Kick-off memo: driverless last-mile delivery robot

A company that runs parcel stations on university campuses can't find enough porters. It wants a driverless robot that carries parcels from station to building at walking pace, where each recipient opens one compartment by phone. It will take 60 a year.

What it must do:
- Carry 50 kg in four separately locked compartments, each taking a parcel of 250 x 300 x 450 mm.
- Drive at 5 km/h, and cope with 10 degree ramps up and down, wet or dry.
- Run six hours on a charge, at 24 V to suit the stations' chargers.
- Live outdoors, in rain and summer sun, to IP54.
- Pass 900 mm doorways, ride in lifts 1,400 mm deep, and turn round on a path 4.5 m wide. Height at most 1,350 mm, so that people see over it.
- Weigh at most 190 kg empty, so that two people can push it aside.
- Notice people all round and obstacles ahead, and stop when its front touches anything.
- Survive a 50 mm kerb struck at speed with the wheels turned, and a person stepping on the middle of its front edge (1,400 N downwards).

When it fails, staff must be able to push it away and take the parcels out. A technician must be able to change electronics or a broken outer panel on site, with hand tools, and without recalibrating the navigation sensors.

Factory cost should stay below EUR 20,000 each. All tools for the body together may cost EUR 30,000.

We are a sheet-metal and light-vehicle workshop. Two fitters do the final assembly, so as much as possible should be built and tested on the bench first.

---

**What the route asks of the drive**

1. I size the drive at the mass limit: 190 kg plus 50 kg. A 10 degree ramp takes 240 x 9.81 x (0.174 + 0.015 rolling) = 445 N. On 300 mm wheels, that is 33 N m at each of two driven wheels.

2. Each driven wheel gets a 24 V, 400 W servo motor (1.27 N m) on a 30:1 reducer. After about 10% loss that gives 34 N m, or 453 N for the pair, at up to 1.57 m/s. The reducer is rated at 40 N m. The margin is thin, but it is reckoned at the mass limit.

3. The battery is 25.6 V, 60 Ah: 1,536 Wh, or 256 W over six hours. Electronics take about 125 W and level driving about 70 W, which leaves some for ramps.

**Four wheels under a narrow body**

4. The front wheels steer and the rear wheels drive. Two driven wheels with two castors would turn on the spot. But a 300 mm castor wheel with 40 mm of trail sweeps a circle of about 386 mm, so a pair fills 772 mm and leaves no room for a frame between them.

5. The drive reducers are right-angled. Between trailing arm and frame spine lie 184 mm, and the motor alone is 150 mm long, so a straight gear motor doesn't fit. The motors lie along the arms instead, with their cables near the pivots.

6. A 200 W servo on a 100:1 reducer turns a crank with two tie rods: 50 N m rated, 100 N m peak. A kerb struck at speed may put about 170 N m on it (an estimate), against the reducer's shock rating of 240. The rods are turnbuckles with one left-hand thread, so toe is set in place.

7. Double wishbones in front and trailing arms behind give 25 mm of travel each way on bought coil-over dampers. At each arm pivot a bolt clamps a stainless sleeve and the plastic bushes turn on that. The sleeve sets the end play, so a welded fork may be a millimetre out; shims fill it.

**A frame that holds its pivots**

8. The frame is welded from 30 x 30 x 2 mm S235 tube. Bolted aluminium profile needs no welding, but the pivots are reamed in line, and a joint that slips afterwards spoils them. Two 4 mm bulkheads carry wishbones, front dampers and steering.

9. The battery sits low between the axles. The power electronics ride in a sealed aluminium drawer on rubber mounts. Its 0.76 m2 shed 35 W at about 8 K (35 / 0.76 / 6 W/m2K), so it needs no fan.

**Sensors that stay put when a panel comes off**

10. Lidar, stereo cameras, inertial unit and computer stand on a mast bolted to the frame, not on the nose. The nose comes off without moving them; foam seals close the gaps round the lenses. Two steel braces hold the mast to the front crossmember; stayed to the roof sheet, it would lose its hold whenever that came off. In a 3 g jolt the mast's 8 kg put 8 x 29.4 x 0.26 = 61 N m on its foot. That is about 240 N in each brace, which bends the brace's own foot with 60 MPa.

11. One 16-line lidar under the brow, a single-line scanner in a slot low in front, cameras and ultrasonic sensors cover the surroundings. Several large lidars at the corners would see more, but the cost aim rules them out.

**A body without steel moulds**

12. Nine shapes of cover are vacuum formed in ASA, 4 mm for the nose and 3 mm for the rest. One steel injection mould for the nose would swallow the tool budget, and hand-laid glass fibre needs too many hours. Forming asks for draft (1 degree) and round edges, and can't draw fine detail. Visor, lens bezels and sensor pods are therefore printed and bonded on.

13. Side covers grow in the sun: 515 mm x 0.00009 x 28 K = 1.3 mm at each end. Their end holes are 8 mm for M5 screws.

**Compartments that open on a slope**

14. The locker is folded 2 mm aluminium 5052, stitch-welded. Front wall, roof and rear wall are one sheet, so no seam crosses the roof.

15. Each door opens 105 degrees. Its friction stay then holds 1.7 N m (43 N spring, two faces, about 80 mm lever), against about 0.8 N m on a 10 degree slope. Keyed cable locks under the floor open the latches of a dead robot.

**Touching, stopping, pushing**

16. A rubber switch edge on a steel rail stops the drives. The rail stands on two S355 arms. With 1,400 N in its middle each arm carries 700 N at 130 mm: 91 N m over 783 mm3 at the front bolt hole, or 116 MPa.

17. Two separate stop channels cut motor power and drive enable. The drive motors' spring brakes hold 2 x 30 = 60 N m a wheel. A staff key lifts them from a small standby battery, so a dead robot can be pushed.

**Cables**

18. Every cable leaves the drawer by a sealed socket with a coloured ring. The drive motors' cables rise in loops near the arm pivots. Latch cables run in a closed channel inside the locker, out of the parcels' way.

**How the pieces are made**
- Covers: vacuum formed on nine moulds, then routed and drilled in jigs. One shape serves both sills.
- Frame, locker, drawer, mast: tube sawn, sheet laser-cut and bent, then welded or screwed.
- Hubs, axles, sleeves, tie rods: turned. Uprights, knuckles, wishbones: milled, as their bores must line up.
- Bought: gear motors, drives, dampers, wheels, battery, computer, sensors, latches, most seals.

**Assembly and service**
1. Weld the frame, ream its pivots and coat it.
2. Fit steering, front corners and rear arms, each built on the bench.
3. Slide in the wired drawer from behind and the battery from the side.
4. Fit belly pan, nose floor and mast with its sensors; brace the mast.
5. Fit the front plate with its covers, then bumper and wheels.
6. Bolt on the locker; add latches, roof, nose and doors.
7. Close the rear and side covers; calibrate.

For service, the rear and side covers come off, then four screws and the plugs free the drawer.

**Check against the brief**
- Four compartments, 50 kg: room met. For a parcel of 250 x 300 x 450 mm the tightest gives 283 mm of width, 354 of depth and 490 above the sill. The 2 mm floor's bending under 50 kg has still to be worked out.
- 5 km/h: met by rating, 1.57 m/s (5.7 km/h).
- Ramps up: not shown. 453 N against 445 N is a 2% margin on an assumed gear loss and rolling drag. Both must be measured, and the grip for a wet climb worked out; if the thrust falls short, the motors must be stronger.
- Ramps down: **missed in the wet**. Only the rear wheels brake, and facing down 10 degrees they carry about a third of the weight. Standing alone needs a grip of 0.5 to 0.6; wet paving gives 0.4 to 0.5. The front wheels must get spring brakes too, which the staff key also lifts: on four braked wheels, standing needs only tan 10 = 0.18. Until then, wet routes must stay below 5 degrees downhill, at half speed. The new brakes' room inside the front rims and their draw on both batteries must still be checked. Dry ramps are to be tested.
- Six hours: to be tested; the sum in point 3 allows it. Supply at 24 V: open until the company confirms that its chargers give 29.2 V and a pilot signal.
- IP54: to be tested. Summer sun: not shown. The side covers' end holes leave 1.5 mm, enough for 32 K (1.5 / 515 / 0.00009); full sun can warm them by more, so these holes must become slots.
- Doorway: met, 790 of 900 mm over the cover screws. Lift: met, 1,200 of 1,400 mm long. Height: met, 1,214 of 1,350 mm with antennas.
- Turning: met, about 3.75 of 4.5 m. The rear axle's middle runs on 650 / tan 33 + 240 = 1,240 mm, the front corner on about 1,870.
- Mass: the parts add up to about 172 kg, 22 kg more than I planned. That is below 190, but the front brakes and switch strips come on top; to be weighed.
- Noticing people and obstacles: to be tested. To the sides and the rear only ultrasonic sensors look out, and they don't see far. So it may reverse only as fast as it can stop within their measured range.
- Touch stop: **missed above the bumper**. The edge is 36 mm high and low down, so it doesn't feel an overhanging object that meets the nose. At its own height, its 25 mm of rubber can't squeeze flat, so it covers less than 0.3 m/s; the maker's figure for its travel must set the speed. Above that speed the sensors must slow the robot first; to be tested. Higher up, switch strips on the same circuit must cover the front as far as the roof; their layout round the lenses has to be worked out.
- Kerb strike: to be tested. One tie rod may see 1.8 kN (170 N m over 93 mm). At an 11 mm lever that bends the ball stud's 8 mm neck with about 400 MPa, close to the yield of a plain steel stud. The studs are therefore of quenched and tempered 42CrMo4, which yields at 750 MPa or more; bigger joints would touch on the crank, where they sit 28 mm apart.
- Step on the front edge: met in the middle by calculation. The rail sees 60 MPa and the arms 116, of 355 at yield, and the shelf behind them an estimated 95 of 235. At the rail's very end one arm would see about 440 MPa and bend. That stays open: arms of 12 mm would see 306, and their slots and the shelf must be redrawn to suit.
- Pushing a dead robot and emptying it: provided for by the key switch and cable locks; to be tested. The locks lie high under the locker floor, so a side cover must come off first to reach them.
- Service without recalibration: to be tested. The roof sheet doesn't touch the mast, which is braced to the frame, but it carries the satellite antennas. They can stay on the sheet: its M5 screws in 6.6 mm holes bring it back to within 1.6 mm, and a satellite fix is only good to about 10 mm; a refit has to prove it. Nose and drawer come out without moving a navigation sensor. The low front panels are screwed on from behind their plate, where the front wheels leave little room for a key. Taking the plate off instead would move the scanner and the band camera. Either a key is proved to reach every screw, or the screws must go in from the front.
- Bench work: corners, drawer, mast, front plate and locker are built as units; their bench tests must still be laid down.
- Factory cost and tool budget: not costed; parts and moulds need quotes before release. Vacuum forming, the shared sill shape, the single large lidar and the bought drive units serve them.

The model that follows has neither the front brakes nor the higher switch strips yet, and I won't release it without them.

design.py (build123d, millimetres) builds the pieces and their assembly, and ends with product, the parts list, where each made piece names the folder of its shop programs. Its other words: bodies: what moves as one, the first standing still; joins: how the copies of a body hold; joints: a tree, each at 0 in the pose drawn; stops: copies that meet at the end of a range; loops: pins that close a linkage; couples: gears, screws, belts and cables; rolls: how it runs on the floor; springs: their two ends; cables: drawn only; order: each copy with the way it comes from, and how far; show: about six seconds of the product at work; along: threaded on before the wire is fixed; bends: pressed aside as the other moves; carries: the load of its use; yearly: how many are made in a year; spec: the ratings, loads, sizes and flows of such a product; drives: what moves each axis; tools: tool points with their payload; harnesses: wires and cables with their ends, holds and runs, cut to length. Part 1 of 6:

FILE: design.py
"""Driverless parcel robot: front steering, two driven rear wheels, four lockers. It drives toward -y."""
import functools
import math
from collections import defaultdict
from contextlib import contextmanager

from build123d import *


# ---------------------------------------------------------------- sizes: covers
SIDES = (-1, 1)
HALF_WIDTH = 390
WALL, NOSE_WALL, DRAFT, EDGE_R, NOSE_EDGE_R, BOND_LINE = 3, 4, 1, 5, 9, 0.18  # vacuum-formed ASA
CREASE_X, CREASE_BACK, CORNER_BACK = 265, 14, 45  # in plan the front is an arc between two creases, then two flat facets
FASCIA_Y = -455  # the rim of band, lower panel and skirt
LOCKER_FRONT, LOCKER_REAR, LOCKER_HALF, ROOF_Z = -265, 575, 385, 1180
SILL_Z, WAIST_Z = 102, 523
# the middle line of each front cover, as (y, z) at its foot and at its top
NOSE_LINE = ((-519, WAIST_Z), (-437, 980))
BAND_LINE = ((-528, 431), (-520, 517))
PANEL_LINE = ((-536, 213), (-530, 396))
SKIRT_LINE = ((-541, 166), (-537, 209))
CHIN_LINE = ((-529, SILL_Z), SKIRT_LINE[0])
# the shoulders: x, height at the front edge, height at the locker
SHOULDER_ROWS = [(0, 981, 997), (65, 975, 997), (135, 958, 995), (200, 940, 990), (265, 924, 980), (325, 910, 959), (370, 901, 931), (420, 892, 894)]
DIMPLE_X, DIMPLE_Y, DIMPLE = 294, -406, (4, 1.5)  # a blind pinhole in each shoulder: across, deep
BROW_HALF, CHEEK_OUTER_Y, CHEEK_INNER = 358, -301, (175, -356)
RECESS_BACK, RECESS_VENT = (140, -338), (74, 1015)
CROWN_SEAM_Y, CROWN_SEAM = LOCKER_FRONT - 11, (2, 1.2)  # a groove across the crown: wide, deep
CROWN_SLOPE, CROWN_Z, CROWN_KNEE, CROWN_END = 25, 1148, (242, 1138), (400, 1082)
VISOR_TIP, VISOR_CORNER, VISOR_UNDER_Z, VISOR_UNDER_R = -432, (110, -420), 1037, 310
OVAL_X, OVAL_Z, OVAL_SIZE, OVAL_GAP = 270, 1036, (68, 88), 6
LIDAR_D, LIDAR_HIGH, LIDAR_Y, LIDAR_Z, LIDAR_GAP, LIDAR_WINDOW = 109, 81, -352, 955, 4.5, (972, 1041)
LENS_SPAN, UPPER_LENS_Z, LOWER_LENS_Z, BAND_LENS_Z = 118, 926, 858, 473
WIDE_PORT, SMALL_PORT = (50, 32), (28, 18)  # lens funnels: mouth, hole
LENS_PLAY, LENS_COLLAR, LENS_SEAL_T, LENS_SEAL_WALL, LENS_SQUEEZE, LIDAR_SQUEEZE = 1, 14, 10, 4, 1.2, 1.5  # foam seals round lenses and lidar
POD_XS, POD_Z, POD_SIZE, POD_PITCH, SONAR_D = (-328, -122, 122, 328), 459, (84, 38, 6), 48, 22.4
SONAR_HOLE, SONAR_TAPE_T = 23.5, 1.1  # printed and painted, a hole still clears its barrel by 0.4 all round; the tape behind seals it
BAND_DRAIN, BAND_DRAINS = 4, [(s * 180, FASCIA_Y - 8) for s in SIDES]  # at the low edge of the band's floor
VENT_X, VENT_Z, VENT_D = 211, 472, 5
FIELD_Z, FIELD_SIZE, FIELD_DEPTH, FIELD_PITCH = 354, (198, 44), 1, 120
STRIP_Z, STRIP_HIGH, STRIP_LEDS, STRIP_PITCH, LENS_T = 233, 24, 32, 1000 / 60, 2  # 60 diodes a metre
# the corner lamps, as (distance from the crease, z) on the facet
RUNNING_LENS = [(3, 221), (81, 221), (108, 344), (89, 344), (60, 252), (48, 245), (3, 245)]
AMBER_LENS = [(83, 219), (123, 219), (123, 345), (110, 345)]
SLOT_Z, ARM_X, ARM_SLOT, ROD_SLOT_X, ROD_SLOT = 130, 128, (72, 14), 241, (72, 20)
SCANNER_Y, SCANNER_Z, SCANNER_SIZE = -488, 359, (50, 50, 70)
PROBE_D, LED_HOLE = 19, 9
BOSS, BOSS_HOLE, LONG_BOSS, LONG_BOSS_HOLE = 20, 12, 80, 68  # square bar bonded into the covers
CROWN_BOSS_X, CROWN_BOSS, CROWN_BOSS_HOLE = 140, 58, 46  # two more draw the nose's crown against the hood
BUMPER_Y, BUMPER_Z, BUMPER_HIGH, BUMPER_DEEP, RAIL = -597, 120, 36, 25, (10, 30)  # an end of the rail bears 1400 N, against 870 N of peak thrust
BUMPER_ARC, BUMPER_KNEE_R, BUMPER_KNEE, BUMPER_END = 5, 400, 11, 72
ARM_TOP, ARM_WIDE, ARM_T = 135, 24, 10
ARM_FLARE_Y, ARM_ROOT, ARM_BOLT_Y, ARM_BOLT_PITCH, ARM_TAIL = -525, 56, -437, 40, 12  # behind the skirt each arm widens to the first of its two bolts
ARM_BOLTS = [(s * ARM_X, ARM_BOLT_Y + y) for s in SIDES for y in (0, ARM_BOLT_PITCH)]
ARM_WINDOW_X, ARM_WINDOW, EDGE_LEAD_X = 145, (150, 18), 82  # arm, rod and the edge's lead pass the fascia plate
ROD_D, ROD_FRONT, ROD_REAR = 10, (234, -539), (166, -442)
DOME_X, DOME_Y, DOME_D, DOME_HIGH = 272, 318, 145, 34
RADIO_CAPS = {"Mobile antenna": (-350, 26, 24, 8), "WLAN antenna": (-329, 214, 16, 8)}  # x, y, across, high
# side and rear covers
COVER_DEEP, ARCH_R, ARCH_Z, SEAM_Z = 20, 172, 156, (210, 213)
LINER_R, LINER_WIDE, LINER_BACK, LINER_ANGLE, LINER_RIM = 188, 120, 6, 116, 8  # at full lock and full bump the tyre reaches a radius of 183
SIDE_COVER_Y, SILL_Y, COVER_TOP, REAR_RIM, REAR_FACE = (-451, 580), (-100, 220), 519, 582, 598
COVER_HOLE, COVER_WASHER = 8, (5.3, 15, 2)  # a side cover's ends grow 1.3 in the sun
SIDE_PROBE_YS, REAR_PROBE_X, PROBE_Z, REAR_PROBE_Z = (-150, 280), 120, 459, 300
TAIL_LAMP_X, TAIL_LAMP_Z, TAIL_LAMP = 285, 440, (120, 36)

# ---------------------------------------------------------------- sizes: running gear
FRONT_AXLE, WHEELBASE, TRACK, TYRE_D, TYRE_WIDE, RIM_D = -265, 650, 600, 300, 70, 200
REAR_AXLE, AXLE_Z = FRONT_AXLE + WHEELBASE, TYRE_D / 2
TRAVEL, STEER_RANGE, DOOR_RANGE = 25, 27, 105
HUB_BEARING = (25, 52, 15, 33.6)  # 6205, sealed: bore, outside, width, inner ring
BEARING_GRIP, BUSH_GRIP, RUBBER_GRIP = 0.02, 0.06, 0.3  # interference: N7 seats, plastic bushes, rubber sleeves
BUSH, KINGPIN_BUSH = (12, 14, 20, 12, 1), (20, 23, 30, 16.5, 1.5)  # ISO 3547 flanged bushes: bore, outside, flange, length, flange's thickness
# at each pivot the bolt clamps a sleeve, and the bushes turn on that: the sleeve sets their end play, not the fork
END_PLAY, FORK_PLAY, LEAD_IN, SLEEVE_BORE = 0.2, 0.1, 0.5, 8.2
SHIM = (SLEEVE_BORE, BUSH[2], 0.5)  # 0 to 1 mm at each end of a sleeve make up a welded fork that is 1 mm off either way
HUB_SEATS = (-16, 5)  # along the axle, from the wheel's middle plane
FRONT_HUB_FACE, REAR_HUB_FACE, HUB_END, WHEEL_FACE, WHEEL_DISC = -28, -48, 28, 40, 6
HUB_D, HUB_FLANGE, HUB_PILOT, HUB_PCD, WHEEL_PILOT, WHEEL_PCD = 88, 16, 62, 76, 45, 68
AXLE_COLLAR, AXLE_SLIT, AXLE_CAP = (22, 42, 15), (2, 20), (22, 7)  # clamp collar: bore, outside, width; slit: wide, deep; sealing cap: across, deep
COLLAR_Z, COLLAR_SCREW, REAR_HUB_FLANGE = -36.5, (6, 16), 20  # the collar's middle on the axle, and the seat of its screw
HUB_PLUG, HUB_PLUG_X, HUB_PLUG_DRILL = 8, 38, 7  # DIN 906 M8x1
KINGPIN_X, KINGPIN_D = 240, 15
KNUCKLE_WEB, KNUCKLE_WIDE, KNUCKLE_GAP, KNUCKLE_HIGH, KNUCKLE_NOSE = (24, 32), 84, 50, 70, 18
STEER_ARM_T, STEER_ARM_BOLTS, STEER_ARM_BALL = 8, [(16, -20), (16, 20)], (-35, 105)
CRANK_T, CRANK_BALL = 20, (14, 105)
BALL_D, BALL_NECK, BALL_CUP, BALL_DROP, BALL_SHANK = 16, 8, 24, 16, 35  # DIN 71802 CS 16 M10
BALL_M, BALL_PITCH, BALL_STUD, BALL_TAPPED, JAM_NUT = 10, 1.5, 20, 16, (16, 5)
BALL_STUD_HOLE = BALL_M + 0.2
LINK_Z = AXLE_Z + KNUCKLE_HIGH / 2  # underside of crank and steering arms
TIE_ROD_SPAN = KINGPIN_X + STEER_ARM_BALL[0] - CRANK_BALL[0]
PIVOT_D, PIVOT_X, PIVOT_ZS, PIVOT_SLEEVE = 8, 80, (120, 210), 91
WISHBONE_LONG, WISHBONE_T, UPRIGHT_WIDE, UPRIGHT_COLUMN = 118, 20, 46, 24
WISHBONE_WIDE, UPRIGHT_SLEEVE = PIVOT_SLEEVE - 2 * BUSH[4] - END_PLAY, UPRIGHT_WIDE + 2 * BUSH[4] + END_PLAY
BULKHEAD_T, BULKHEAD_GAP, LUG_T = 4, PIVOT_SLEEVE + 2 * SHIM[2], 5
UPRIGHT_X, EYE_ROUND = PIVOT_X + WISHBONE_LONG, 8
TRAIL_LONG, TRAIL_X, TRAIL_T, TRAIL_TUBE = 220, 244, 10, (22, WISHBONE_WIDE)
TRAIL_PIVOT, TRAIL_PIVOT_X = REAR_AXLE - TRAIL_LONG, TRAIL_X + TRAIL_T - TRAIL_TUBE[1] / 2
DAMPER_Z, DAMPER_LONG, DAMPER_EYE, SPRING_SEAT = PIVOT_ZS[1], 240, 20, 40
SPRING_D, SPRING_WIRE, SPRING_COILS, SPRING_FITTED, SPRING_FREE = 48, 6, 13, 170, 197
REAR_DAMPER_X, DAMPER_GAP = TRAIL_X - DAMPER_EYE / 2, DAMPER_EYE + 2 * SHIM[2]
SERVO, SERVO_PILOT, SERVO_PCD, SHAFT_D, SHAFT_LONG, KEY, KEY_TOP, KEYWAY_TO = 60, 50, 70, 14, 35, 5, 9, 9.3  # 60 mm servo flange; DIN 6885 key
REDUCER_PILOT, REDUCER_PCD, ELBOW, ELBOW_REACH, PINION_TIP, STEER_REDUCER = 40, 52, 85, 70, 62, 120
DRIVE_MOTOR, STEER_MOTOR, MOTOR_TILT, DRIVE_RATIO, STEER_RATIO = 150, 100, 30, 30, 100  # 450 N at the tyres up to 1.57 m/s; 10 degrees uphill, laden, take 410 N
# only the driven wheels brake: facing down 10 degrees they need a grip of 0.6, so wet routes go down 5 degrees at most, at half speed
STEER_CASE, STEER_PILOT, STEER_PCD, STEER_SHAFT, STEER_SHAFT_LONG = 80, 60, 70, 20, 40  # a kerb met at speed puts up to 170 N m on this reducer
STEER_KEY, STEER_KEY_TOP, STEER_KEYWAY_TO = 6, 12.5, 12.8  # DIN 6885
STEER_FACE_Z = LINK_Z + STEER_SHAFT_LONG

# ---------------------------------------------------------------- sizes: frame
TUBE, TUBE_WALL, TUBE_R, ANGLE_WALL = 30, 2, 3, 3
LOW_Z, TOP_Z, RAIL_X, SPINE_X, FRAME_Y = 120, 505, 330, 45, (-452, 580)
POST_YS, TAIL_Y, BATTERY_RAIL_X = (-65, 125), FRAME_Y[1] - TUBE / 2, 150
SHELF_T, BUMPER_SHELF_T, STRAP_X = 6, 10, 180
BEARER_Z, MOUNT_X, MOUNT, MOUNT_HOLE = 353, 162, (20, 15), 7.5
RUNNER_T, RUNNER_WIDE, RUNNER_HIGH, RUNNER_PLAY = 2, 30, 14, 3
BEARER_YS = (POST_YS[0] - TUBE, POST_YS[1] + TUBE, TAIL_Y - TUBE)
PAD_YS, PAD, STUD_D, STUD_THREAD = (-190, 30, 480), (25, 18), 14, 12
FASCIA_T, FASCIA_BOLT_ZS = 3, (165, 340, 412)
SIDE_STUDS = [(y, TOP_Z - 3) for y in (-400, -65, 220, 520)] + [(y, 280) for y in POST_YS]
SILL_STUDS = [(y, ARCH_Z) for y in POST_YS]
REAR_STUDS = [(s * x, z) for s in SIDES for x, z in ((240, TOP_Z - 3), (RAIL_X, 260))]
REAR_SKIRT_STUDS = [(s * RAIL_X, ARCH_Z) for s in SIDES]
PAN_T = 2
PAN_SCREWS = [(s * x, y) for s in SIDES for x, y in ((SPINE_X, -390), (300, POST_YS[0]), (300, POST_YS[1]), (SPINE_X, 340), (110, TAIL_Y))]
BATTERY, BATTERY_Y, TRAY_T, TRAY_LONG, STRAP_WIDE, STRAP_FOOT = (420, 150, 205), 30, 3, 520, 50, 30
TRAY_WINDOW_X, TRAY_WINDOW = 68, (106, 96)  # they lighten and drain the tray between its rails
STRAP_T, BATTERY_PAD, PAD_SQUEEZE = 3, (380, STRAP_WIDE, 6), 2
BATTERY_Z = LOW_Z + TUBE / 2 + TRAY_T

# ---------------------------------------------------------------- sizes: locker
SHEET, FLOOR_Z, CEILING_Z, CHANNEL_HALF = 2, 540, 1110, 45
LOCKER_MID, LOCKER_INSIDE = (LOCKER_FRONT + LOCKER_REAR) / 2, LOCKER_REAR - LOCKER_FRONT - 2 * SHEET
JAMB_X, JAMB_FLANGE, JAMB_BOLT_X, JAMB_BOLT_ZS = 357.5, 28, 341, (620, 880)
OPENING, OPENING_Y, ROOF_SEAL, ROOF_GAP = (322, 520), 223, (12, 6), 4.3
SEAL_WIDE, SEAL_T, SEAL_FOOT, SEAL_LIP, SEAL_LEAN = 12, 7, 1.5, 2.6, 8
DOOR_T, DOOR_DEEP, DOOR_WIDE, DOOR_PLAY, DOOR_HEEL = 1.5, 22, 410.5, 2, 10
HINGE_X, HINGE_D, HINGE_BUSH = LOCKER_HALF - DOOR_DEEP / 2, 6, (6, 8, 12, 4, 1)
# a door stands on its lower bush; the end play, which takes up what its bends and the welded box are off, lies above the upper one
DOOR_HIGH = CEILING_Z - FLOOR_Z - 2 * (SHEET + HINGE_BUSH[4]) - DOOR_PLAY
DOOR_Z = FLOOR_Z + SHEET + HINGE_BUSH[4] + DOOR_HIGH / 2
PULL, PULL_AT, SEAM_BEAD = (40, 90, 16), 355, 4
HINGE_WIDE, HINGE_PITCH, HINGE_DROP, HINGE_PIN_HOLE, HINGE_PIN = 28, 14, 10, 6.5, 12
HINGE_Y = LOCKER_INSIDE / 2 - DOOR_DEEP / 2 * math.tan(math.radians((DOOR_RANGE + 5) / 2))  # the stay stops the door 5 degrees short of the hood's edge
STAY_BLOCK, STAY_T, STAY_WIDE, STAY_PIN, STAY_TAPPED, STAY_ON_DOOR, STAY_ON_FRAME = (30, 120), 3, 20, (8, 6, 12), 16, 110, 152
FRICTION_WASHER, FRICTION_PIN, STAY_SPRING = (8.2, 16, 1.2), 20, (1.25, 10, 20)  # DIN 2098 spring: wire, mean diameter, free length
STAY_X, STAY_Z = JAMB_X - SHEET - STAY_BLOCK[0] / 2, CEILING_Z - STAY_BLOCK[0] - FRICTION_WASHER[2] - STAY_T
STAY_EAR_Z = STAY_Z - (STAY_PIN[1] - STAY_T) / 2  # the stay floats on the door's pin, and so follows its end play
STAY_RIVETS = [(-55, -18), (0, -34), (55, -18)]
LATCH, LATCH_FACE_X, LATCH_BOLT_X, LATCH_STROKE, LATCH_HOLES = (58, 73, 13), 353, 340, 8, [(-30, -26), (-30, 26)]
STRIKER_AT, STRIKER_PITCH = HINGE_Y - CHANNEL_HALF - SHEET + LATCH[2] / 2, 30
CORD_X, KEY_LOCK, KEY_LOCKS = 300, (19, 16, 26), [(s * 270, LOCKER_MID) for s in SIDES]  # the usual cam lock barrel: thread, flats, length
HATCH, HATCH_BOLTS = (86, 76), [(-35, -50), (-35, 50)]
DUCT_HALF, DUCT_Y = 170, 500
CONSOLE, CONSOLE_Z, CONSOLE_OPENING, CONSOLE_BOLTS = (336, 300), 930, (290, 260), (314, 270)
CONSOLE_SEAL, CONSOLE_GAP = (7, 3), 2
SCREEN, SCREEN_UP, STOP_X, RELEASE_X, STOP_DOWN, STOP_HOLE = (190, 136, 34), 48, 105, 54, -85, 22.3
CONTACT_ZS, BUTTON_DEEP = (-21, -33, -45), 51  # three contact blocks stand behind each button
BUTTONS = [(x, STOP_DOWN) for x in (-STOP_X, STOP_X, RELEASE_X)]
AERIAL_HOLE, AERIAL_GROMMET, AERIAL_BORE, GROMMET_HOLE, FLOOR_HOLE, SEALED_BORE = (-90, 1122), 16, 10, 20, 40, 5
FLOOR_HOLES = [(0, LOCKER_MID), (125, 527)]
# the nose's warm air leaves at its top, passes the loft and the latch channel, and comes out through two mats under the locker
AIR_SLOT, AIR_SLOTS = (60, 12), [(s * x, CEILING_Z + 9) for s in SIDES for x in (35, 140, 205)]
AIR_OUTLET, AIR_OUTLETS = 68, [(s * 130, LOCKER_MID) for s in SIDES]

# ---------------------------------------------------------------- sizes: electrics
DECK_T, DECK_HALF, DECK_Y, DECK_TOP, SIDE_T = 4, 180, (-150, 585), 476, 3  # a sealed drawer that passes between the rear dampers
LID_T, LID_SEAL, LID_GAP, LID_LIP, LID_PLAY, LID_BOLT_Z = 1.5, (14, 6), 4, 23, 0.2, 465
LID_BOLTS, LID_END_BOLTS = [(y, LID_BOLT_Z) for y in (-110, 60, 220, 330, 530)], [(s * 75, LID_BOLT_Z) for s in SIDES]
DECK_Z = BEARER_Z + RUNNER_T + MOUNT[1] + DECK_T
WALL_Z, CHARGE_X, DRAINS = 433, -62, [(-30, -128), (-110, 555)]
SWITCH, SWITCH_NECK, SWITCH_HOLES, SWITCH_GASKET, SWITCH_GAP = (50, 74, 36), 22, [(0, -29), (0, 29)], 1, 0.8
# IP67 panel sockets (IEC 61076-2-101 and the M17, M23 and M40 series): fixing thread, flange, nut
PORT_SIZES = {"M12": (16, 20, 19), "M17": (20, 25, 24), "M23": (25, 32, 30), "M40": (40, 50, 46)}
PORT_Z, PORT_BACK, PORT_NOSE = 425, 10, 19
# side, y, plug: sockets that take the same plug have the same pin order
PORTS = {"steering feedback": (-1, -122, "M12 8"), "steering power": (-1, 15, "M23 6"), "left side": (-1, 52, "M12 12"), "latches": (-1, 89, "M23 16"), "left feedback": (-1, 125, "M12 8"),
         "left power": (-1, 275, "M23 6"), "battery": (-1, 480, "M40 8"), "fascia": (1, -75, "M17 6"), "mast": (1, -30, "M23 8"), "right side": (1, 90, "M12 12"),
         "right feedback": (1, 125, "M12 8"), "right power": (1, 275, "M23 6"), "console": (1, 490, "M17 12")}
MAST_T, MAST_HALF, MAST_FOOT, MAST_SHOULDER, MAST_NECK = 4, 250, 464, 800, 70
MAST_Y = FRONT_AXLE - BULKHEAD_GAP / 2 - BULKHEAD_T - MAST_T
MAST_BOLTS = [(s * x, z) for s in SIDES for x, z in ((50, 480), (135, 480), (220, 480))]
BRACE_T, BRACE_HEAD = 3, (MAST_Y + 22, 780)  # two braces tie the mast's ribs to the front crossmember, so that the hood can come off
BRACE_SCREWS = [(s * x, FRAME_Y[0] + TUBE / 2) for s in SIDES for x in (MAST_HALF + 14, MAST_HALF + 32)]
CARRIER_T, CARRIER_Y, CARRIER_Z, CARRIER_HALF, CARRIER_FOOT = 3, -388, (835, 935), 85, 26
CAMERA_HOLE_X, LIDAR_PCD = 40, 88
BAY_Z, BAY_SCREW_YS, BAY_SEAL, RIM_SEAL, RIM_GAP = TOP_Z + TUBE / 2, (-430, -290), 8, (12, 6), 4  # the floor of the nose, and the foam seals round it
NOSE_BOSS_Y = LOCKER_FRONT - RIM_GAP - WALL  # the nose's flange lies between its bosses and its seal
BAY_HOLES = {"band camera": (-60, -349), "feed": (75, -337), "scanner": (205, -339)}
FAN, FAN_T, FAN_HOLES, FAN_Y, FILTER_T, GRILLE_T = 80, 25, 71.5, -376, 10, 2  # about 12 l/s through the mats carry the bay's 75 W away at 5 K
# boxed units on flanges: (long, wide, high), pitch of the four screws
UNITS = {"Servo drive": ((130, 90, 34), (142, 70)), "Converter": ((74, 74, 32), (88, 50)), "Computer": ((200, 150, 62), (214, 110)),
         "Router": ((90, 70, 32), (102, 50)), "Satellite receiver": ((90, 70, 28), (102, 50)), "Inertial unit": ((40, 40, 22), (52, 26)), "Standby battery": ((90, 50, 30), (102, 34))}
DECK_UNITS = [("Servo drive", -120, 200, -90), ("Servo drive", 120, 200, 90), ("Servo drive", -100, -62, -90), ("Converter", 132, 38, -90), ("Standby battery", 92, 548, 0)]
MAST_UNITS = [("Computer", 0, 680, 0), ("Router", 180, 700, 0), ("Satellite receiver", -180, 700, 0), ("Inertial unit", 0, 900, 0)]
CONTACTOR_AT, CONTACTOR_PITCH = (60, 490), 68
BOARD_T, STANDOFF_LONG, BOARD_MARGIN = 1.6, 12, 5
BOARDS = {"Power board": (180, 100), "Controller board": (160, 110), "Node board": (140, 100)}
FUSE_POSTS = {"Power board": [(-29, -21)], "Controller board": [(5, 22)]}  # standoffs that take the push on a fuse
BOARD_PLACES = [("Power board", 0, 350), ("Controller board", 60, -82), ("Node board", 0, 70)]
FRONT_NODE_Z = 272
LAMP_BOARD, LAMP_SOCKET = [(4, 223), (117, 223), (117, 344), (84, 344), (44, 270), (4, 270)], (24, 256)


def wing_pins(wing):
    return [*(net for k in (1, 2, 3) for net in ("+5V", f"SONAR_{wing}{k}", "GND")), "+12V_LAMP", f"WHITE_{wing}", f"AMBER_{wing}", "+12V_LAMP", "AUX"]


BUS, WHEEL_LINES, PRECHARGE_LINES = ["GND", "CANH", "CANL"], ["FORWARD", "RELEASE"], ["V_PRECHARGE", "V_PRECHARGED"]
DRIVE_BUS, STANDBY_LINES = ["+12V_LOGIC", *BUS, "ENABLE"], ["+12V_LOGIC", "GND", "V_STANDBY"]
CONSOLE_LOOPS = [("TEST_A", "STOP_A"), ("TEST_B", "STOP_B"), ("V_STANDBY", "RELEASE")]  # out and back, each through its own contact of every button
TO_CONSOLE, TO_FASCIA = ["+12V_AUX", *BUS, *(net for loop in CONSOLE_LOOPS for net in loop)], ["+12V_FRONT", *BUS, "TEST_EDGE", "FORWARD"]
TO_CONTACTOR = ["STOP_A", "COIL", "+12V_STOP", "MIRROR"]
# the boards' connectors: kind, x, y, turn, nets from pin 1 on
SOCKETS = {
    "Power board": {
        **{f"J{k}": ("ring M5", x, 38, 0, [net]) for k, (x, net) in enumerate(((-22, "VBAT"), (-62, "GND"), (22, "VBAT"), (66, "VDRIVE")), 1)},
        **{f"J{k}": (kind, x, -36, 90, ["GND", net]) for k, (kind, x, net) in enumerate(
            (("XT30", -68, "V_COMPUTER"), ("XT30", -44, "V_CONVERTER"), ("XT60", -8, "V_STEER"), ("XT60", 30, "V_LEFT"), ("XT60", 66, "V_RIGHT")), 5)},
        "J10": ("Micro-Fit", -19, 5, 0, PRECHARGE_LINES),
    },
    "Controller board": {
        "J1": ("XT30 inlet", 58, 44, 0, ["GND", "+12V"]),
        "J2": ("Micro-Fit", -70, 0, 90, [*DRIVE_BUS * 3, *WHEEL_LINES * 2, None]),
        "J3": ("Micro-Fit", -58, -44, 0, ["+12V_AUX", "GND", "CANH", "CANL", "GND", None]),
        "J4": ("Micro-Fit", 40, -44, 0, [*TO_FASCIA, None, None]),
        "J5": ("Micro-Fit", -45, 44, 0, ["+12V_BODY", *BUS, *TO_CONSOLE, *STANDBY_LINES, *TO_CONTACTOR, None]),
        "J6": ("Micro-Fit", -70, 29, 90, [*PRECHARGE_LINES, None, "CANH", "CANL", *[None] * 5]),  # ten ways, so that no other plug fits it
    },
    "Node board": {
        "J1": ("Micro-Fit", 0, -40, 0, ["+12V", "GND", "CANH", "CANL"]),
        "J2": ("Micro-Fit", -60, 0, 90, wing_pins("L")),
        "J3": ("Micro-Fit", 60, 0, 270, wing_pins("R")),
        "J4": ("Micro-Fit", 0, 41, 0, [net for k in (1, 2, 3, 4) for net in ("+12V_LATCH", f"LATCH_{k}", f"DOOR_{k}", "GND")]),
    },
}
# the sockets of bought units: plug, middle of the mouth, way out
UNIT_SOCKETS = {
    "Servo drive": {name: (plug, (0, y, 37), (0, 0, 1)) for name, plug, y in (("motor", "MR60", -30), ("feedback", "Micro-Fit 2x3", -10), ("supply", "XT60", 12), ("bus", "Micro-Fit 2x4", 32))},
    "Standby battery": {"supply": ("Micro-Fit 2x2", (25, 0, 33), (0, 0, 1))},
    "Converter": {name: ("XT30", (x, 0, 35), (0, 0, 1)) for name, x in (("in", -20), ("out", 20))},
    "Computer": {name: (plug, (x, side * 78, z), (0, side, 0)) for name, plug, x, side, z in (
        ("supply", "XT30", -85, -1, 10), ("Satellite receiver", "USB-A", -85, -1, 30), ("Band camera", "USB-A", -60, -1, 30), ("network", "RJ45", 35, -1, 30), ("bus", "Micro-Fit 2x2", 75, -1, 10),
        ("Upper camera", "USB-A", -70, 1, 30), ("Inertial unit", "USB-A", 10, 1, 10), ("Lower camera", "USB-A", 60, 1, 30), ("fan", "JST PH 2", -10, -1, 44))},
    "Router": {name: (plug, (x, side * 38, z), (0, side, 0)) for name, plug, x, side, z in (
        ("supply", "Micro-Fit 2x1", -30, -1, 10), ("computer", "RJ45", 0, -1, 20), ("scanner", "RJ45", 25, -1, 20), ("lidar", "RJ45", -25, 1, 20), ("mobile", "SMA", 5, 1, 12), ("WLAN", "SMA", 25, 1, 12))},
    "Satellite receiver": {name: (plug, (x, side * 38, 12), (0, side, 0)) for name, plug, x, side in (("data", "USB-C", 0, -1), ("left", "SMA", -25, 1), ("right", "SMA", -5, 1))},
    "Inertial unit": {"data": ("USB-C", (0, -23, 12), (0, -1, 0))},
    "Screen": {name: (plug, (x, -SCREEN[1] / 2, -20), (0, -1, 0)) for name, plug, x in (("bus", "Micro-Fit 2x2", -50), ("sound", "JST PH 2", 10))},
}
PLUGS = {"MR60": (19, 8), "XT60": (15.5, 8.2), "XT30": (10.2, 5.2), "Micro-Fit 2x1": (3.9, 6.9), "Micro-Fit 2x2": (6.9, 6.9), "Micro-Fit 2x3": (9.9, 6.9), "Micro-Fit 2x4": (12.9, 6.9),
         "USB-A": (12.5, 5), "USB-C": (8.4, 2.6), "RJ45": (12, 9), "SMA": (4, 4), "JST PH 2": (5.8, 4.5)}
TIE_MOUNT = (19, 4)
# cable ties: x, y, the way the bundle runs
DECK_TIES = {"supply": (-20, 235, 90), "supply fork": (-20, 185, 90), "supply left": (-92, 70, 90), "computer": (83, 65, 90), "signal": (25, 165, 90), "signal middle": (112, 350, 90),
             "signal rear": (122, 420, 90), "gauge": (-55, 235, 90), "gauge rear": (-135, 350, 90)}
MAST_TIES = {"computer": (-45, 555, 0), "lidar": (140, 860, 90), "satellite": (-195, 800, 90), "radio": (195, 800, 90)}
SHOULDER_TIE = (MAST_TIES["radio"][0], 848)  # holds the radio cables off the mast's edge
BULKHEAD_TIES = {"steering power": (-155, 392), "steering feedback": (-165, 430), "fascia feed": (128, 392), "mast feed": (143, 430)}  # x, z: they hold the cables off the window's edge
FASCIA_TIES = {"left wing": (-140, 280, 0), "right wing": (140, 280, 0), "feed": (130, 330, 90), "bumper": (EDGE_LEAD_X, 190, 90)}
FEED_HOLE, WING_HOLE_X, WING_HOLE_ZS = (100, 240), 222, (345, 480)

CLEAR = {3: 3.4, 4: 4.5, 5: 5.5, 6: 6.6, 8: 9}  # ISO 273 clearance holes
TAP_DRILL = {3: 2.5, 4: 3.3, 5: 4.2, 6: 5, 8: 6.8, 10: 8.5}
WASHER = (8.4, 16, 1.6)  # ISO 7089 M8
CLINCH, STANDOFF_D, TAPPING_PILOT = {4: (5.4, 7.9, 2), 5: (6.4, 8.7, 2), 6: (8.7, 11, 4)}, 4.2, 3.3  # clinch nut: hole, body, height
UP, DOWN, FRONT, REAR, LEFT, RIGHT = (0, 0, 1), (0, 0, -1), (0, -1, 0), (0, 1, 0), (-1, 0, 0), (1, 0, 0)
STANDING = (Align.CENTER, Align.CENTER, Align.MIN)
HANGING = (Align.CENTER, Align.CENTER, Align.MAX)


# ---------------------------------------------------------------- features that many pieces share
def sin(degrees):
    return math.sin(math.radians(degrees))


def cos(degrees):
    return math.cos(math.radians(degrees))


def tan(degrees):
    return math.tan(math.radians(degrees))


def both_sides(right):
    """The right half of an outline, followed by its mirror image."""
    return [*right, *[(-p[0], *p[1:]) for p in reversed(right) if p[0]]]


def outline(points, mode=Mode.ADD):
    """In the open BuildSketch: a polygon through (x, y) or (x, y, corner radius)."""
    if sum(a[0] * b[1] - b[0] * a[1] for a, b in zip(points, points[1:] + points[:1])) < 0:
        points = points[::-1]
    face = Face(Wire.make_polygon([p[:2] for p in points]))
    for x, y, radius in (p for p in points if len(p) > 2 and p[2]):
        face = face.fillet_2d(radius, [face.vertices().sort_by_distance((x, y, 0))[0]])
    add(face, mode=mode)


def oval(wide, high):
    """An oval of four arcs, upright."""
    a, b = wide / 2, high / 2
    small = 0.85 * a
    large = ((b - small) ** 2 + a * a - small * small) / (2 * (a - small))
    meet = Vector(a - large, 0) + (Vector(0, b - small) - Vector(a - large, 0)).normalized() * large
    x, y = meet.X, meet.Y
    with BuildSketch() as shape:
        with BuildLine():
            for s in SIDES:
                ThreePointArc((s * x, -s * y), (s * a, 0), (s * x, s * y))
                ThreePointArc((s * x, s * y), (0, s * b), (-s * x, s * y))
        make_face()
    return shape.sketch


def sharp_edges(part, least):
    """The edges at which two faces meet at more than so many degrees."""
    beside = defaultdict(list)
    for face in part.faces():
        for edge in face.edges():
            beside[edge].append(face.normal_at(edge @ 0.5))
    return [edge for edge, ways in beside.items() if len(ways) == 2 and ways[0].get_angle(ways[1]) > least]


def holes(spots, d):
    """In the open BuildSketch: round holes."""
    with Locations(*spots):
        Circle(d / 2, mode=Mode.SUBTRACT)


def windows(spots, wide, high, radius=3):
    """In the open BuildSketch: windows with round corners."""
    with Locations(*spots):
        RectangleRounded(wide, high, radius, mode=Mode.SUBTRACT)


def drill(spots, way, d, depth):
    """In the open BuildPart: holes from these spots along a direction."""
    with Locations(*[Plane(spot, z_dir=way) for spot in spots]):
        Cylinder(d / 2, depth, align=STANDING, mode=Mode.SUBTRACT)


def lead_in(spots, way, d):
    """In the open BuildPart: chamfers at the mouths of holes."""
    with Locations(*[Plane(spot, z_dir=way) for spot in spots]):
        Cone(d / 2 + LEAD_IN, d / 2 - LEAD_IN, 2 * LEAD_IN, align=STANDING, mode=Mode.SUBTRACT)


def peg(spots, way, d, length):
    """In the open BuildPart: round bosses from these spots along a direction."""
    with Locations(*[Plane(spot, z_dir=way) for spot in spots]):
        Cylinder(d / 2, length, align=STANDING)


def block(xs, ys, zs, mode=Mode.ADD):
    """In the open BuildPart: a box between limits."""
    with Locations(tuple(sum(v) / 2 for v in (xs, ys, zs))):
        Box(*(abs(v[1] - v[0]) for v in (xs, ys, zs)), mode=mode)


def circle_of(pcd, angles, centre=(0, 0)):
    return [(centre[0] + pcd / 2 * cos(a), centre[1] + pcd / 2 * sin(a)) for a in angles]


def corners(wide, high, centre=(0, 0), turn=0):
    wide, high = (high, wide) if turn % 180 else (wide, high)
    return [(centre[0] + i * wide / 2, centre[1] + j * high / 2) for i in SIDES for j in SIDES]


def at_z(spots, z):
    return [(*spot, z) for spot in spots]


def chamfered(points):
    """A lathe profile of (radius, z) or (radius, z, chamfer), as plain points."""
    plain = []
    for k, point in enumerate(points):
        if len(point) == 2:
            plain.append(point)
            continue
        for other in (points[k - 1], points[(k + 1) % len(points)]):
            share = point[2] / math.dist(point[:2], other[:2])
            plain.append((point[0] + (other[0] - point[0]) * share, point[1] + (other[1] - point[1]) * share))
    return plain


def turned(points):
    """A profile revolved about z."""
    with BuildPart() as body:
        with BuildSketch(Plane.XZ):
            outline(chamfered(points))
        revolve(axis=Axis.Z)
    return body.part


def ring(bore, outside, length):
    return turned([(bore / 2, 0), (outside / 2, 0), (outside / 2, length), (bore / 2, length)])


def folded(path, thick):
    """The section of a bent sheet whose outer face follows the path, with the metal on its left; bends are square, with an inner radius of one thickness."""
    points = [Vector(*p) for p in path]
    ways = [(b - a).normalized() for a, b in zip(points, points[1:])]
    near, far = [], []
    for k, point in enumerate(points):
        before, after = ways[max(k - 1, 0)], ways[min(k, len(ways) - 1)]
        turn = round(before.cross(after).Z)
        across = point + Vector(UP).cross(before + after if turn else after) * thick
        near.append((point.X, point.Y, {1: 2 * thick, 0: 0, -1: thick}[turn]))
        far.append((across.X, across.Y, {1: thick, 0: 0, -1: 2 * thick}[turn]))
    with BuildSketch() as section:
        outline(near + far[::-1])
    return section.sketch


def flange(edge, out, rise, high, long, thick):
    """In the open BuildPart: a square flange. edge is the middle of its outer corner line; the flat sheet ends two thicknesses short of it."""
    plane = Plane(edge, out, Vector(out).cross(Vector(rise)))
    extrude(plane * folded([(-3 * thick, 0), (0, 0), (0, high)], thick), long / 2, both=True)


def tie_slots(ties):
    """In the open BuildSketch: a bridge between two slots for each cable tie."""
    for x, y, turn in ties.values():
        with Locations(Location((x, y), turn)), GridLocations(0, 11, 1, 2):
            SlotOverall(12, 5, mode=Mode.SUBTRACT)


# ---------------------------------------------------------------- front covers
FRONT_R = (CREASE_X**2 + CREASE_BACK**2) / (2 * CREASE_BACK)
FACET_ANGLE = math.degrees(math.atan2(CORNER_BACK - CREASE_BACK, HALF_WIDTH - CREASE_X))
CHEEK_ANGLE = math.degrees(math.atan2(CHEEK_OUTER_Y - CHEEK_INNER[1], BROW_HALF - CHEEK_INNER[0]))


def plan_plane(line):
    """The plane square to a cover's leaning middle line, at its foot."""
    (y0, z0), (y1, z1) = line
    return Plane((0, y0, z0), (1, 0, 0), (0, y1 - y0, z1 - z0))


def on_front(line, x, z):
    """The plane that touches a front cover at x and z; its normal points outward."""
    plane = plan_plane(line)
    if abs(x) < CREASE_X:
        turn, back = math.degrees(math.asin(x / FRONT_R)), FRONT_R - math.sqrt(FRONT_R**2 - x**2)
    else:
        turn, back = math.copysign(FACET_ANGLE, x), CREASE_BACK + (abs(x) - CREASE_X) * tan(FACET_ANGLE)
    foot = plane.from_local_coords((x, back, 0))
    spot = foot + plane.z_dir * ((z - foot.Z) / plane.z_dir.Z)
    return Plane(spot, plane.x_dir * cos(turn) + plane.y_dir * sin(turn), plane.x_dir * sin(turn) - plane.y_dir * cos(turn))


def on_cheek(side):
    y = CHEEK_INNER[1] + (OVAL_X - CHEEK_INNER[0]) * tan(CHEEK_ANGLE)
    return Plane((side * OVAL_X, y, OVAL_Z), (cos(CHEEK_ANGLE), side * sin(CHEEK_ANGLE), 0), (side * sin(CHEEK_ANGLE), -cos(CHEEK_ANGLE), 0))


def on_corner(side):
    """The facet of the lower panel, with its origin on the crease at road level."""
    return on_front(PANEL_LINE, side * CREASE_X, 0)


def prow(line, inset, half=HALF_WIDTH, edge=EDGE_R):
    """The front's plan, drawn out along a middle line."""
    crease = (CREASE_X - inset * sin(FACET_ANGLE), CREASE_BACK + inset * cos(FACET_ANGLE))
    corner = (half - inset, crease[1] + (half - inset - crease[0]) * tan(FACET_ANGLE))
    flank = [crease, corner, (corner[0] + 300 * tan(DRAFT), corner[1] + 300)]
    with BuildPart() as body:
        with BuildSketch(plan_plane(line)) as plan:
            with BuildLine():
                ThreePointArc((-crease[0], crease[1]), (0, inset), crease)
                Polyline(*flank, *[(-x, y) for x, y in reversed(flank)])
            make_face()
            fillet(plan.vertices().group_by(Axis.Y)[1], edge + 3 - inset)
            fillet(plan.vertices().group_by(Axis.Y)[0], 30 - inset)
        extrude(amount=600, both=True)
    return body.part


def course(z0, z1, inset, rim=FASCIA_Y):
    """The room between a cover's floor and its top, which open toward the rim by the draft."""
    rise = 300 * tan(DRAFT)
    with BuildPart() as body:
        with BuildSketch(Plane.YZ):
            outline([(rim + 20, z0 + inset), (rim + 20, z1 - inset), (rim - 280, z1 - inset - rise), (rim - 280, z0 + inset + rise)])
        extrude(amount=HALF_WIDTH + 50, both=True)
    return body.part


def rim_heights(line):
    """Floor and top of a low front cover, where its mould opens."""
    return line[0][1] - 1.5, line[1][1] + 1.5


def edge_radius(inset, outside=EDGE_R):
    return outside - 0.85 * inset


def forward_edges(part, rim):
    return [e for e in sharp_edges(part, 40) if e.center().Y < rim + 19]


def funnel(line, x, z, port, inset):
    """A lens funnel of 90 degrees with a flat floor, sunk into a cover."""
    mouth, hole = port
    depth, grown = (mouth - hole) / 2 - 1 + inset, inset * math.sqrt(2)
    with BuildPart() as body:
        with Locations(on_front(line, x, z).offset(-depth)):
            Cone(mouth / 2 + grown - depth, mouth / 2 + grown + 2, depth + 2, rotation=(0, 0, 40), align=STANDING)
    return body.part


def lens_place(line, x, z, port):
    """The middle of a funnel's hole."""
    return on_front(line, x, z).offset(-(port[0] - port[1]) / 2).origin


NOSE_PORTS = [(NOSE_LINE, s * LENS_SPAN / 2, z, port) for z, port in ((UPPER_LENS_Z, WIDE_PORT), (LOWER_LENS_Z, SMALL_PORT)) for s in SIDES]
BAND_PORT = (BAND_LINE, 0, BAND_LENS_Z, SMALL_PORT)


def shoulders(inset):
    """The shoulders: a ruled face from the front edge to the locker."""
    rows = [(-x, a, b) for x, a, b in SHOULDER_ROWS[:0:-1]] + SHOULDER_ROWS
    front, run = NOSE_LINE[1][0], LOCKER_FRONT - NOSE_LINE[1][0]
    sections = []
    for y in (front - 100, LOCKER_FRONT + 30):
        points = []
        for k, (x, a, b) in enumerate(rows):
            before, after = rows[max(k - 1, 0)], rows[min(k + 1, len(rows) - 1)]
            a, b = (rows[k][i] - inset * math.hypot(1, (after[i] - before[i]) / (after[0] - before[0]), (b - a) / run) for i in (1, 2))
            points.append(Vector(x, y, a + (b - a) * (y - front) / run))
        sections.append(Edge.make_spline(points, parameters=[float(row[0]) for row in rows]))
    return Face.make_surface_from_curves(*sections)


def crown(inset):
    """All that lies under the top of brow and visor, which falls toward the front."""
    knee, end = ((x, (z - CROWN_Z) * cos(CROWN_SLOPE)) for x, z in (CROWN_KNEE, CROWN_END))
    with BuildPart() as body:
        with BuildSketch(Plane((0, LOCKER_FRONT, CROWN_Z), (1, 0, 0), (0, -cos(CROWN_SLOPE), -sin(CROWN_SLOPE)))) as section:
            with BuildLine():
                ThreePointArc((-knee[0], knee[1]), (0, 0), knee)
                Polyline(knee, end, (end[0], -350), (-end[0], -350), (-end[0], end[1]), (-knee[0], knee[1]))
            make_face()
            fillet(section.vertices().group_by(Axis.Y)[-1], 120)
            if inset:
                offset(amount=-inset, kind=Kind.INTERSECTION)
        extrude(amount=300, both=True)
    return body.part


def crown_seam_floor():
    """The crown's section at the seam's rear edge, down at the seam's floor."""
    return section(crown(CROWN_SEAM[1]), Plane((0, CROWN_SEAM_Y, CROWN_Z), RIGHT, FRONT), mode=Mode.PRIVATE).face()


def brow_plan(inset):
    right = [RECESS_BACK, CHEEK_INNER, (BROW_HALF, CHEEK_OUTER_Y), (BROW_HALF + 1, LOCKER_FRONT + 20)]
    with BuildSketch() as plan:
        outline(both_sides([(*p, r) for p, r in zip(right, (25, 14, 12, 0))]))
        if inset:
            offset(amount=-inset, kind=Kind.INTERSECTION)
    return plan.sketch


@functools.cache
def nose_body(inset):
    """Nose and brow as one solid; with an inset, the room inside them."""
    with BuildPart() as trunk:
        add(prow(NOSE_LINE, inset, edge=NOSE_EDGE_R))
        add(course(WAIST_Z - 20, ROOF_Z, inset, LOCKER_FRONT), mode=Mode.INTERSECT)
        split(bisect_by=shoulders(inset), keep=Keep.BOTTOM)
        fillet(forward_edges(trunk.part, LOCKER_FRONT), edge_radius(inset, NOSE_EDGE_R))
    with BuildPart() as brow:
        with BuildSketch(Plane.XY.offset(880)):
            add(brow_plan(inset))
        extrude(amount=300)
        add(crown(inset), mode=Mode.INTERSECT)
        split(bisect_by=Plane.XZ.offset(-LOCKER_FRONT - 15))
        fillet([e for e in sharp_edges(brow.part, 40) if e.center().Z > 1050 and e.center().Y < LOCKER_FRONT + 14], edge_radius(inset, NOSE_EDGE_R))
    with BuildPart() as body:
        add([trunk.part, brow.part])
        split(bisect_by=Plane.XZ.offset(-LOCKER_FRONT - 12))
        fillet([e for e in sharp_edges(body.part, 40) if e.center().Y < LOCKER_FRONT + 11], 12 + inset)
    return body.part


@functools.cache
def band_body(inset):
    with BuildPart() as body:
        add(prow(BAND_LINE, inset))
        add(course(*rim_heights(BAND_LINE), inset), mode=Mode.INTERSECT)
        fillet(forward_edges(body.part, FASCIA_Y), edge_radius(inset))
        add(funnel(*BAND_PORT, inset), mode=Mode.SUBTRACT)
    return body.part


@functools.cache
def panel_body(inset):
    with BuildPart() as field:
        with BuildSketch(on_front(PANEL_LINE, 0, FIELD_Z)):
            SlotOverall(*(v + 1.4 * inset for v in FIELD_SIZE))
        extrude(amount=15, both=True)
        add(prow(PANEL_LINE, inset + FIELD_DEPTH), mode=Mode.SUBTRACT)
        if inset:
            chamfer(field.faces().sort_by(Axis.Y)[-1].edges(), 0.9 * FIELD_DEPTH)
    with BuildPart() as body:
        add(prow(PANEL_LINE, inset))
        add(course(*rim_heights(PANEL_LINE), inset), mode=Mode.INTERSECT)
        fillet(forward_edges(body.part, FASCIA_Y), edge_radius(inset))
        add(field.part, mode=Mode.SUBTRACT)
    return body.part


SKIRT_RIM = (SILL_Z, rim_heights(SKIRT_LINE)[1])


@functools.cache
def skirt_body(inset):
    with BuildPart() as body:
        add(prow(SKIRT_LINE, inset, HALF_WIDTH + 30))
        add(prow(CHIN_LINE, inset, HALF_WIDTH + 30), mode=Mode.INTERSECT)
        add(course(*SKIRT_RIM, inset), mode=Mode.INTERSECT)
        with BuildSketch():
            outline(both_sides([(HALF_WIDTH - inset - 2, FASCIA_Y - 100), (HALF_WIDTH - inset + 1, FASCIA_Y + 30)]))
        extrude(amount=WAIST_Z, mode=Mode.INTERSECT)
        fillet(forward_edges(body.part, FASCIA_Y), edge_radius(inset))
    return body.part


def shell(body, rim, wall=WALL):
    """In the open BuildPart: a front cover's wall, trimmed just short of its rim, so that it stands on its bosses."""
    add(body(0))
    split(bisect_by=Plane.XZ.offset(BOND_LINE - rim))
    add(body(wall), mode=Mode.SUBTRACT)


def front_hole(point, d):
    """In the open BuildPart: a hole through a cover, along the mould's pull."""
    with Locations(Plane(point, z_dir=FRONT)):
        Cylinder(d / 2, 36, mode=Mode.SUBTRACT)


RECESS_VENTS = [(s * RECESS_VENT[0], RECESS_BACK[1], RECESS_VENT[1]) for s in SIDES]


def dimples():
    """Each shoulder's pinhole: its mouth, and the way in."""
    hits = [shoulders(0).find_intersection_points(Axis((s * DIMPLE_X, DIMPLE_Y, 0), UP))[0] for s in SIDES]
    return [(spot, normal * -math.copysign(1, normal.Z)) for spot, normal in hits]


def make_nose():
    with BuildPart() as seam:
        block((-HALF_WIDTH, HALF_WIDTH), (CROWN_SEAM_Y - CROWN_SEAM[0], CROWN_SEAM_Y), (OVAL_Z, ROOF_Z))
        extrude(crown_seam_floor(), CROWN_SEAM[0], FRONT, mode=Mode.SUBTRACT)
    with BuildPart() as nose:
        shell(nose_body, LOCKER_FRONT, NOSE_WALL)
        add(seam.part, mode=Mode.SUBTRACT)
        drill(RECESS_VENTS, REAR, VENT_D, NOSE_WALL)
        for spot, way in dimples():
            drill([spot + way * DIMPLE[1]], -way, DIMPLE[0], NOSE_WALL)
        for line, x, z, port in NOSE_PORTS:
            with Locations(on_front(line, x, z)):
                Cylinder(port[0] / 2, 4 * NOSE_WALL, mode=Mode.SUBTRACT)
        extrude(oval_openings(), 20, both=True, mode=Mode.SUBTRACT)
        extrude(Pos(0, 0, LIDAR_WINDOW[0]) * lidar_opening(), LIDAR_WINDOW[1] - LIDAR_WINDOW[0], mode=Mode.SUBTRACT)
        split(bisect_by=Plane.XY.offset(WAIST_Z))
    return nose.part


def oval_openings():
    with BuildSketch(Plane.XZ.offset(-on_cheek(1).origin.Y)) as openings:
        with Locations(*[(s * OVAL_X, OVAL_Z) for s in SIDES]):
            add(oval(OVAL_SIZE[0] * cos(CHEEK_ANGLE), OVAL_SIZE[1]))
    return openings.sketch


def lidar_opening(back=30, corner=26):
    """A circle round the lidar, cut off flat so far behind its axis."""
    with BuildSketch() as opening:
        with Locations(Location((0, LIDAR_Y), 90)):
            Circle(LIDAR_D / 2 + LIDAR_GAP)
        split(bisect_by=Plane.XZ.offset(-LIDAR_Y - back))
        fillet(opening.vertices(), corner)
    return opening.sketch


VISOR_PLANE = Plane((0, RECESS_BACK[1], VISOR_UNDER_Z), (cos(20), 0, sin(20)), FRONT)

def make_visor():
    """Lies aslant on its back, as on the printer's bed."""
    # a piece of its own, as the nose's sheet can't be drawn into it
    (cx, cy), (rx, ry) = VISOR_CORNER, CHEEK_INNER
    with BuildPart() as visor:
        with BuildSketch(Plane.XY.offset(VISOR_UNDER_Z - 5)) as plan:
            with BuildLine():
                ThreePointArc((-cx, cy), (0, VISOR_TIP), (cx, cy))
                Polyline((cx, cy), (rx, ry + 3), (rx, ry + 25), (-rx, ry + 25), (-rx, ry + 3), (-cx, cy))
            make_face()
            fillet(plan.vertices().group_by(Axis.Y)[0], 60)
            add(brow_plan(0), mode=Mode.SUBTRACT)
            Rectangle(2 * rx - 9, -2 * VISOR_TIP + 10, mode=Mode.INTERSECT)
        extrude(amount=120)
        add(crown(0), mode=Mode.INTERSECT)
        with Locations(Plane((0, LIDAR_Y, VISOR_UNDER_Z + VISOR_UNDER_R), UP, FRONT)):
            Cylinder(VISOR_UNDER_R, 300, mode=Mode.INTERSECT)
        chamfer([e for e in sharp_edges(visor.part, 100) if e.center().Z > 1095 and e.length > 5], 1)
        add(VISOR_PLANE.to_local_coords(visor.part.solid()), mode=Mode.REPLACE)
    return visor.part


def make_oval_insert():
    """Bonded behind the cheek; its boss stands flush in the opening, with a groove all round."""
    # the groove is too fine for the formed sheet
    with BuildPart() as insert:
        extrude(oval(*(v + 2 * OVAL_GAP - 4 for v in OVAL_SIZE)), -2)
        extrude(oval(*(v - 2 * OVAL_GAP for v in OVAL_SIZE)), NOSE_WALL)
        fillet(insert.edges().group_by(Axis.Z)[-1], NOSE_WALL - 1)
    return insert.part


def bezel_place(line, x, z, port):
    """Square to the camera's axis, and turned so that the nose leans about its x."""
    return Plane(lens_place(line, x, z, port), Vector(FRONT).cross(on_front(line, x, z).z_dir), FRONT)


def bezel(port):
    """A lens funnel that is bonded into the nose from behind; the collar for its seal lies on the camera's axis, z."""
    # the funnel is too deep for the formed sheet
    rim, bore, seat, floor = port[0] / 2 - 0.15, port[1] / 2, lens_seal_seat(port) / 2, LENS_SEAL_T - LENS_COLLAR
    face = Plane.XY.rotated((on_front(*NOSE_PORTS[0][:3]).z_dir.get_angle(Vector(FRONT)), 0, 0)).offset((port[0] - port[1]) / 2)
    with BuildPart() as funnel:
        Cylinder(rim + 4, 2 * LENS_COLLAR)
        split(bisect_by=face.offset(-NOSE_WALL - 0.2), keep=Keep.BOTTOM)
        with Locations(face):
            Cylinder(rim, NOSE_WALL + 1, align=HANGING)
            Cone(bore - 2, rim - 1, rim + 1 - bore, align=HANGING, mode=Mode.SUBTRACT)
        add(turned([(0, -LENS_COLLAR), (seat, -LENS_COLLAR), (seat, floor), (bore, floor + seat - bore), (bore, LENS_COLLAR), (0, LENS_COLLAR)]), mode=Mode.SUBTRACT)
    return funnel.part


def lens_seal_seat(port):
    return port[1] + 2 * (LENS_SEAL_WALL - LENS_SQUEEZE - LENS_PLAY)


def make_wide_bezel():
    return bezel(WIDE_PORT)


def make_small_bezel():
    return bezel(SMALL_PORT)


def make_lens_collar():
    """Bonded on the back of the band's funnel, which centres it; it holds the band camera's lens seal."""
    seat, eye = lens_seal_seat(SMALL_PORT), bezel_place(*BAND_PORT)
    mouth = Plane(eye.location.inverse() * on_front(*BAND_PORT[:3]).location)
    with BuildPart() as collar:
        with Locations((0, 0, -LENS_COLLAR)):
            add(ring(seat, seat + 2 * WALL, LENS_COLLAR + WALL))
        add(eye.to_local_coords(funnel(*BAND_PORT, WALL + 0.3).solid()), mode=Mode.SUBTRACT)
        split(bisect_by=mouth.offset(-2 * WALL), keep=Keep.BOTTOM)
    return collar.part


POD_PLANES = [on_front(BAND_LINE, x, POD_Z) for x in POD_XS]
VENT_PLANES = [on_front(BAND_LINE, s * VENT_X, VENT_Z) for s in SIDES]
FIELD_PLANES = [on_front(PANEL_LINE, s * FIELD_PITCH / 2, FIELD_Z).offset(-FIELD_DEPTH) for s in SIDES]
STRIP_XS = [(FRONT_R - WALL) * math.sin((k - (STRIP_LEDS - 1) / 2) * STRIP_PITCH / (FRONT_R - WALL)) for k in range(STRIP_LEDS)]


def make_sensor_band():
    with BuildPart() as band:
        shell(band_body, FASCIA_Y)
        front_hole(lens_place(*BAND_PORT), SMALL_PORT[1])
        with Locations(*VENT_PLANES):
            Cylinder(VENT_D / 2, 16, mode=Mode.SUBTRACT)
        with Locations(*POD_PLANES), GridLocations(POD_PITCH, 0, 2, 1):
            Cylinder(SONAR_HOLE / 2, 16, mode=Mode.SUBTRACT)
        drill(at_z(BAND_DRAINS, rim_heights(BAND_LINE)[0]), UP, BAND_DRAIN, 2 * WALL)
    return band.part


def make_sonar_pod():
    with BuildPart() as pod:
        with BuildSketch():
            SlotOverall(*POD_SIZE[:2])
        extrude(amount=POD_SIZE[2])
        fillet(pod.edges().group_by(Axis.Z)[-1], 3)
        with GridLocations(POD_PITCH, 0, 2, 1):
            Cylinder(SONAR_HOLE / 2, 20, mode=Mode.SUBTRACT)
    return pod.part


# the diodes of a corner lamp, on the facet: ten white ones along the clear lens, six amber ones
RUNNING_LEDS = [(12 + 18 * k, 233) for k in range(4)] + [(74 + 4.5 * k, 250 + 17 * k) for k in range(5 + 1)]
AMBER_LEDS = [(98, 232), (112, 240), (102, 254), (112, 268), (108, 286), (112, 304)]


def corner_spots(side, spots):
    return [on_corner(side).offset(-WALL).from_local_coords((side * u, z, 0)) for u, z in spots]


def lamp_holes():
    return [on_front(PANEL_LINE, x, STRIP_Z).origin for x in STRIP_XS] + [p for s in SIDES for p in corner_spots(s, RUNNING_LEDS + AMBER_LEDS)]


def scanner_notch():
    with BuildSketch() as notch:
        with Locations((0, FASCIA_Y)):
            RectangleRounded(SCANNER_SIZE[0] + 6, 2 * (FASCIA_Y - SCANNER_Y) + SCANNER_SIZE[1] + 6, 5)
    return notch.sketch


def make_lower_panel():
    with BuildPart() as panel:
        shell(panel_body, FASCIA_Y)
        with Locations(*FIELD_PLANES):
            Cylinder(PROBE_D / 2, 16, mode=Mode.SUBTRACT)
        with Locations(*[Plane(p, z_dir=FRONT) for p in lamp_holes()]):
            Cylinder(LED_HOLE / 2, 12, mode=Mode.SUBTRACT)
        with BuildSketch(Plane.XY.offset(PANEL_LINE[1][1])):
            add(scanner_notch())
        extrude(amount=8, both=True, mode=Mode.SUBTRACT)
    return panel.part


def skirt_slots():
    with BuildSketch() as slots:
        for x, size in ((ARM_X, ARM_SLOT), (ROD_SLOT_X, ROD_SLOT)):
            with Locations((-x, SLOT_Z), (x, SLOT_Z)):
                RectangleRounded(*size, 3.5)
    return slots.sketch


def make_skirt():
    with BuildPart() as skirt:
        shell(skirt_body, FASCIA_Y)
        with BuildSketch(Plane.XZ.offset(-FASCIA_Y)):
            add(skirt_slots())
        extrude(amount=100, mode=Mode.SUBTRACT)
    return skirt.part


def lens(points):
    with BuildPart() as pane:
        with BuildSketch():
            outline([(*p, 2) for p in points])
        extrude(amount=LENS_T / 2, both=True)
    return pane.part


def make_running_lens():
    return lens(RUNNING_LENS)


def make_amber_lens():
    return lens(AMBER_LENS)


STRIP_ANGLE = 2 * math.degrees(math.asin((CREASE_X - 2) / FRONT_R))


def bowed_strip(r, thick, high):
    """In the open BuildPart: a strip that follows the front's arc, which passes through the origin."""
    with BuildSketch(Plane((0, FRONT_R, 0), (-sin(STRIP_ANGLE / 2), -cos(STRIP_ANGLE / 2), 0), (-cos(STRIP_ANGLE / 2), sin(STRIP_ANGLE / 2), 0))) as section:
        with Locations((r + thick / 2, 0)):
            Rectangle(thick, high)
    revolve(section.sketch.faces(), Axis((0, FRONT_R, 0), UP), STRIP_ANGLE)


def make_strip_lens():
    with BuildPart() as pane:
        bowed_strip(FRONT_R, LENS_T, STRIP_HIGH)
    return pane.part


def make_light_strip():
    with BuildPart() as strip:
        bowed_strip(FRONT_R - WALL - 2, 2, 12)
        with Locations(*[(x, FRONT_R - math.sqrt((FRONT_R - WALL) ** 2 - x**2), 0) for x in STRIP_XS]):
            Box(5, 3, 5)
    return strip.part


def cover_boss(long, hole, slope=DRAFT):
    """Square bar, mitred to the cover's slope and tapped M5."""
    with BuildPart() as boss:
        with BuildSketch(Plane.YZ):
            outline([(0, 0), (0, long), (-BOSS, long), (-BOSS, BOSS * tan(slope))])
        extrude(amount=BOSS / 2, both=True)
        drill([(0, 0, hole)], FRONT, 5, BOSS)
    return boss.part


def make_cover_boss():
    return cover_boss(BOSS, BOSS_HOLE)


def make_nose_boss():
    return cover_boss(LONG_BOSS, LONG_BOSS_HOLE)


def make_crown_boss():
    return cover_boss(CROWN_BOSS, CROWN_BOSS_HOLE, CROWN_SLOPE)
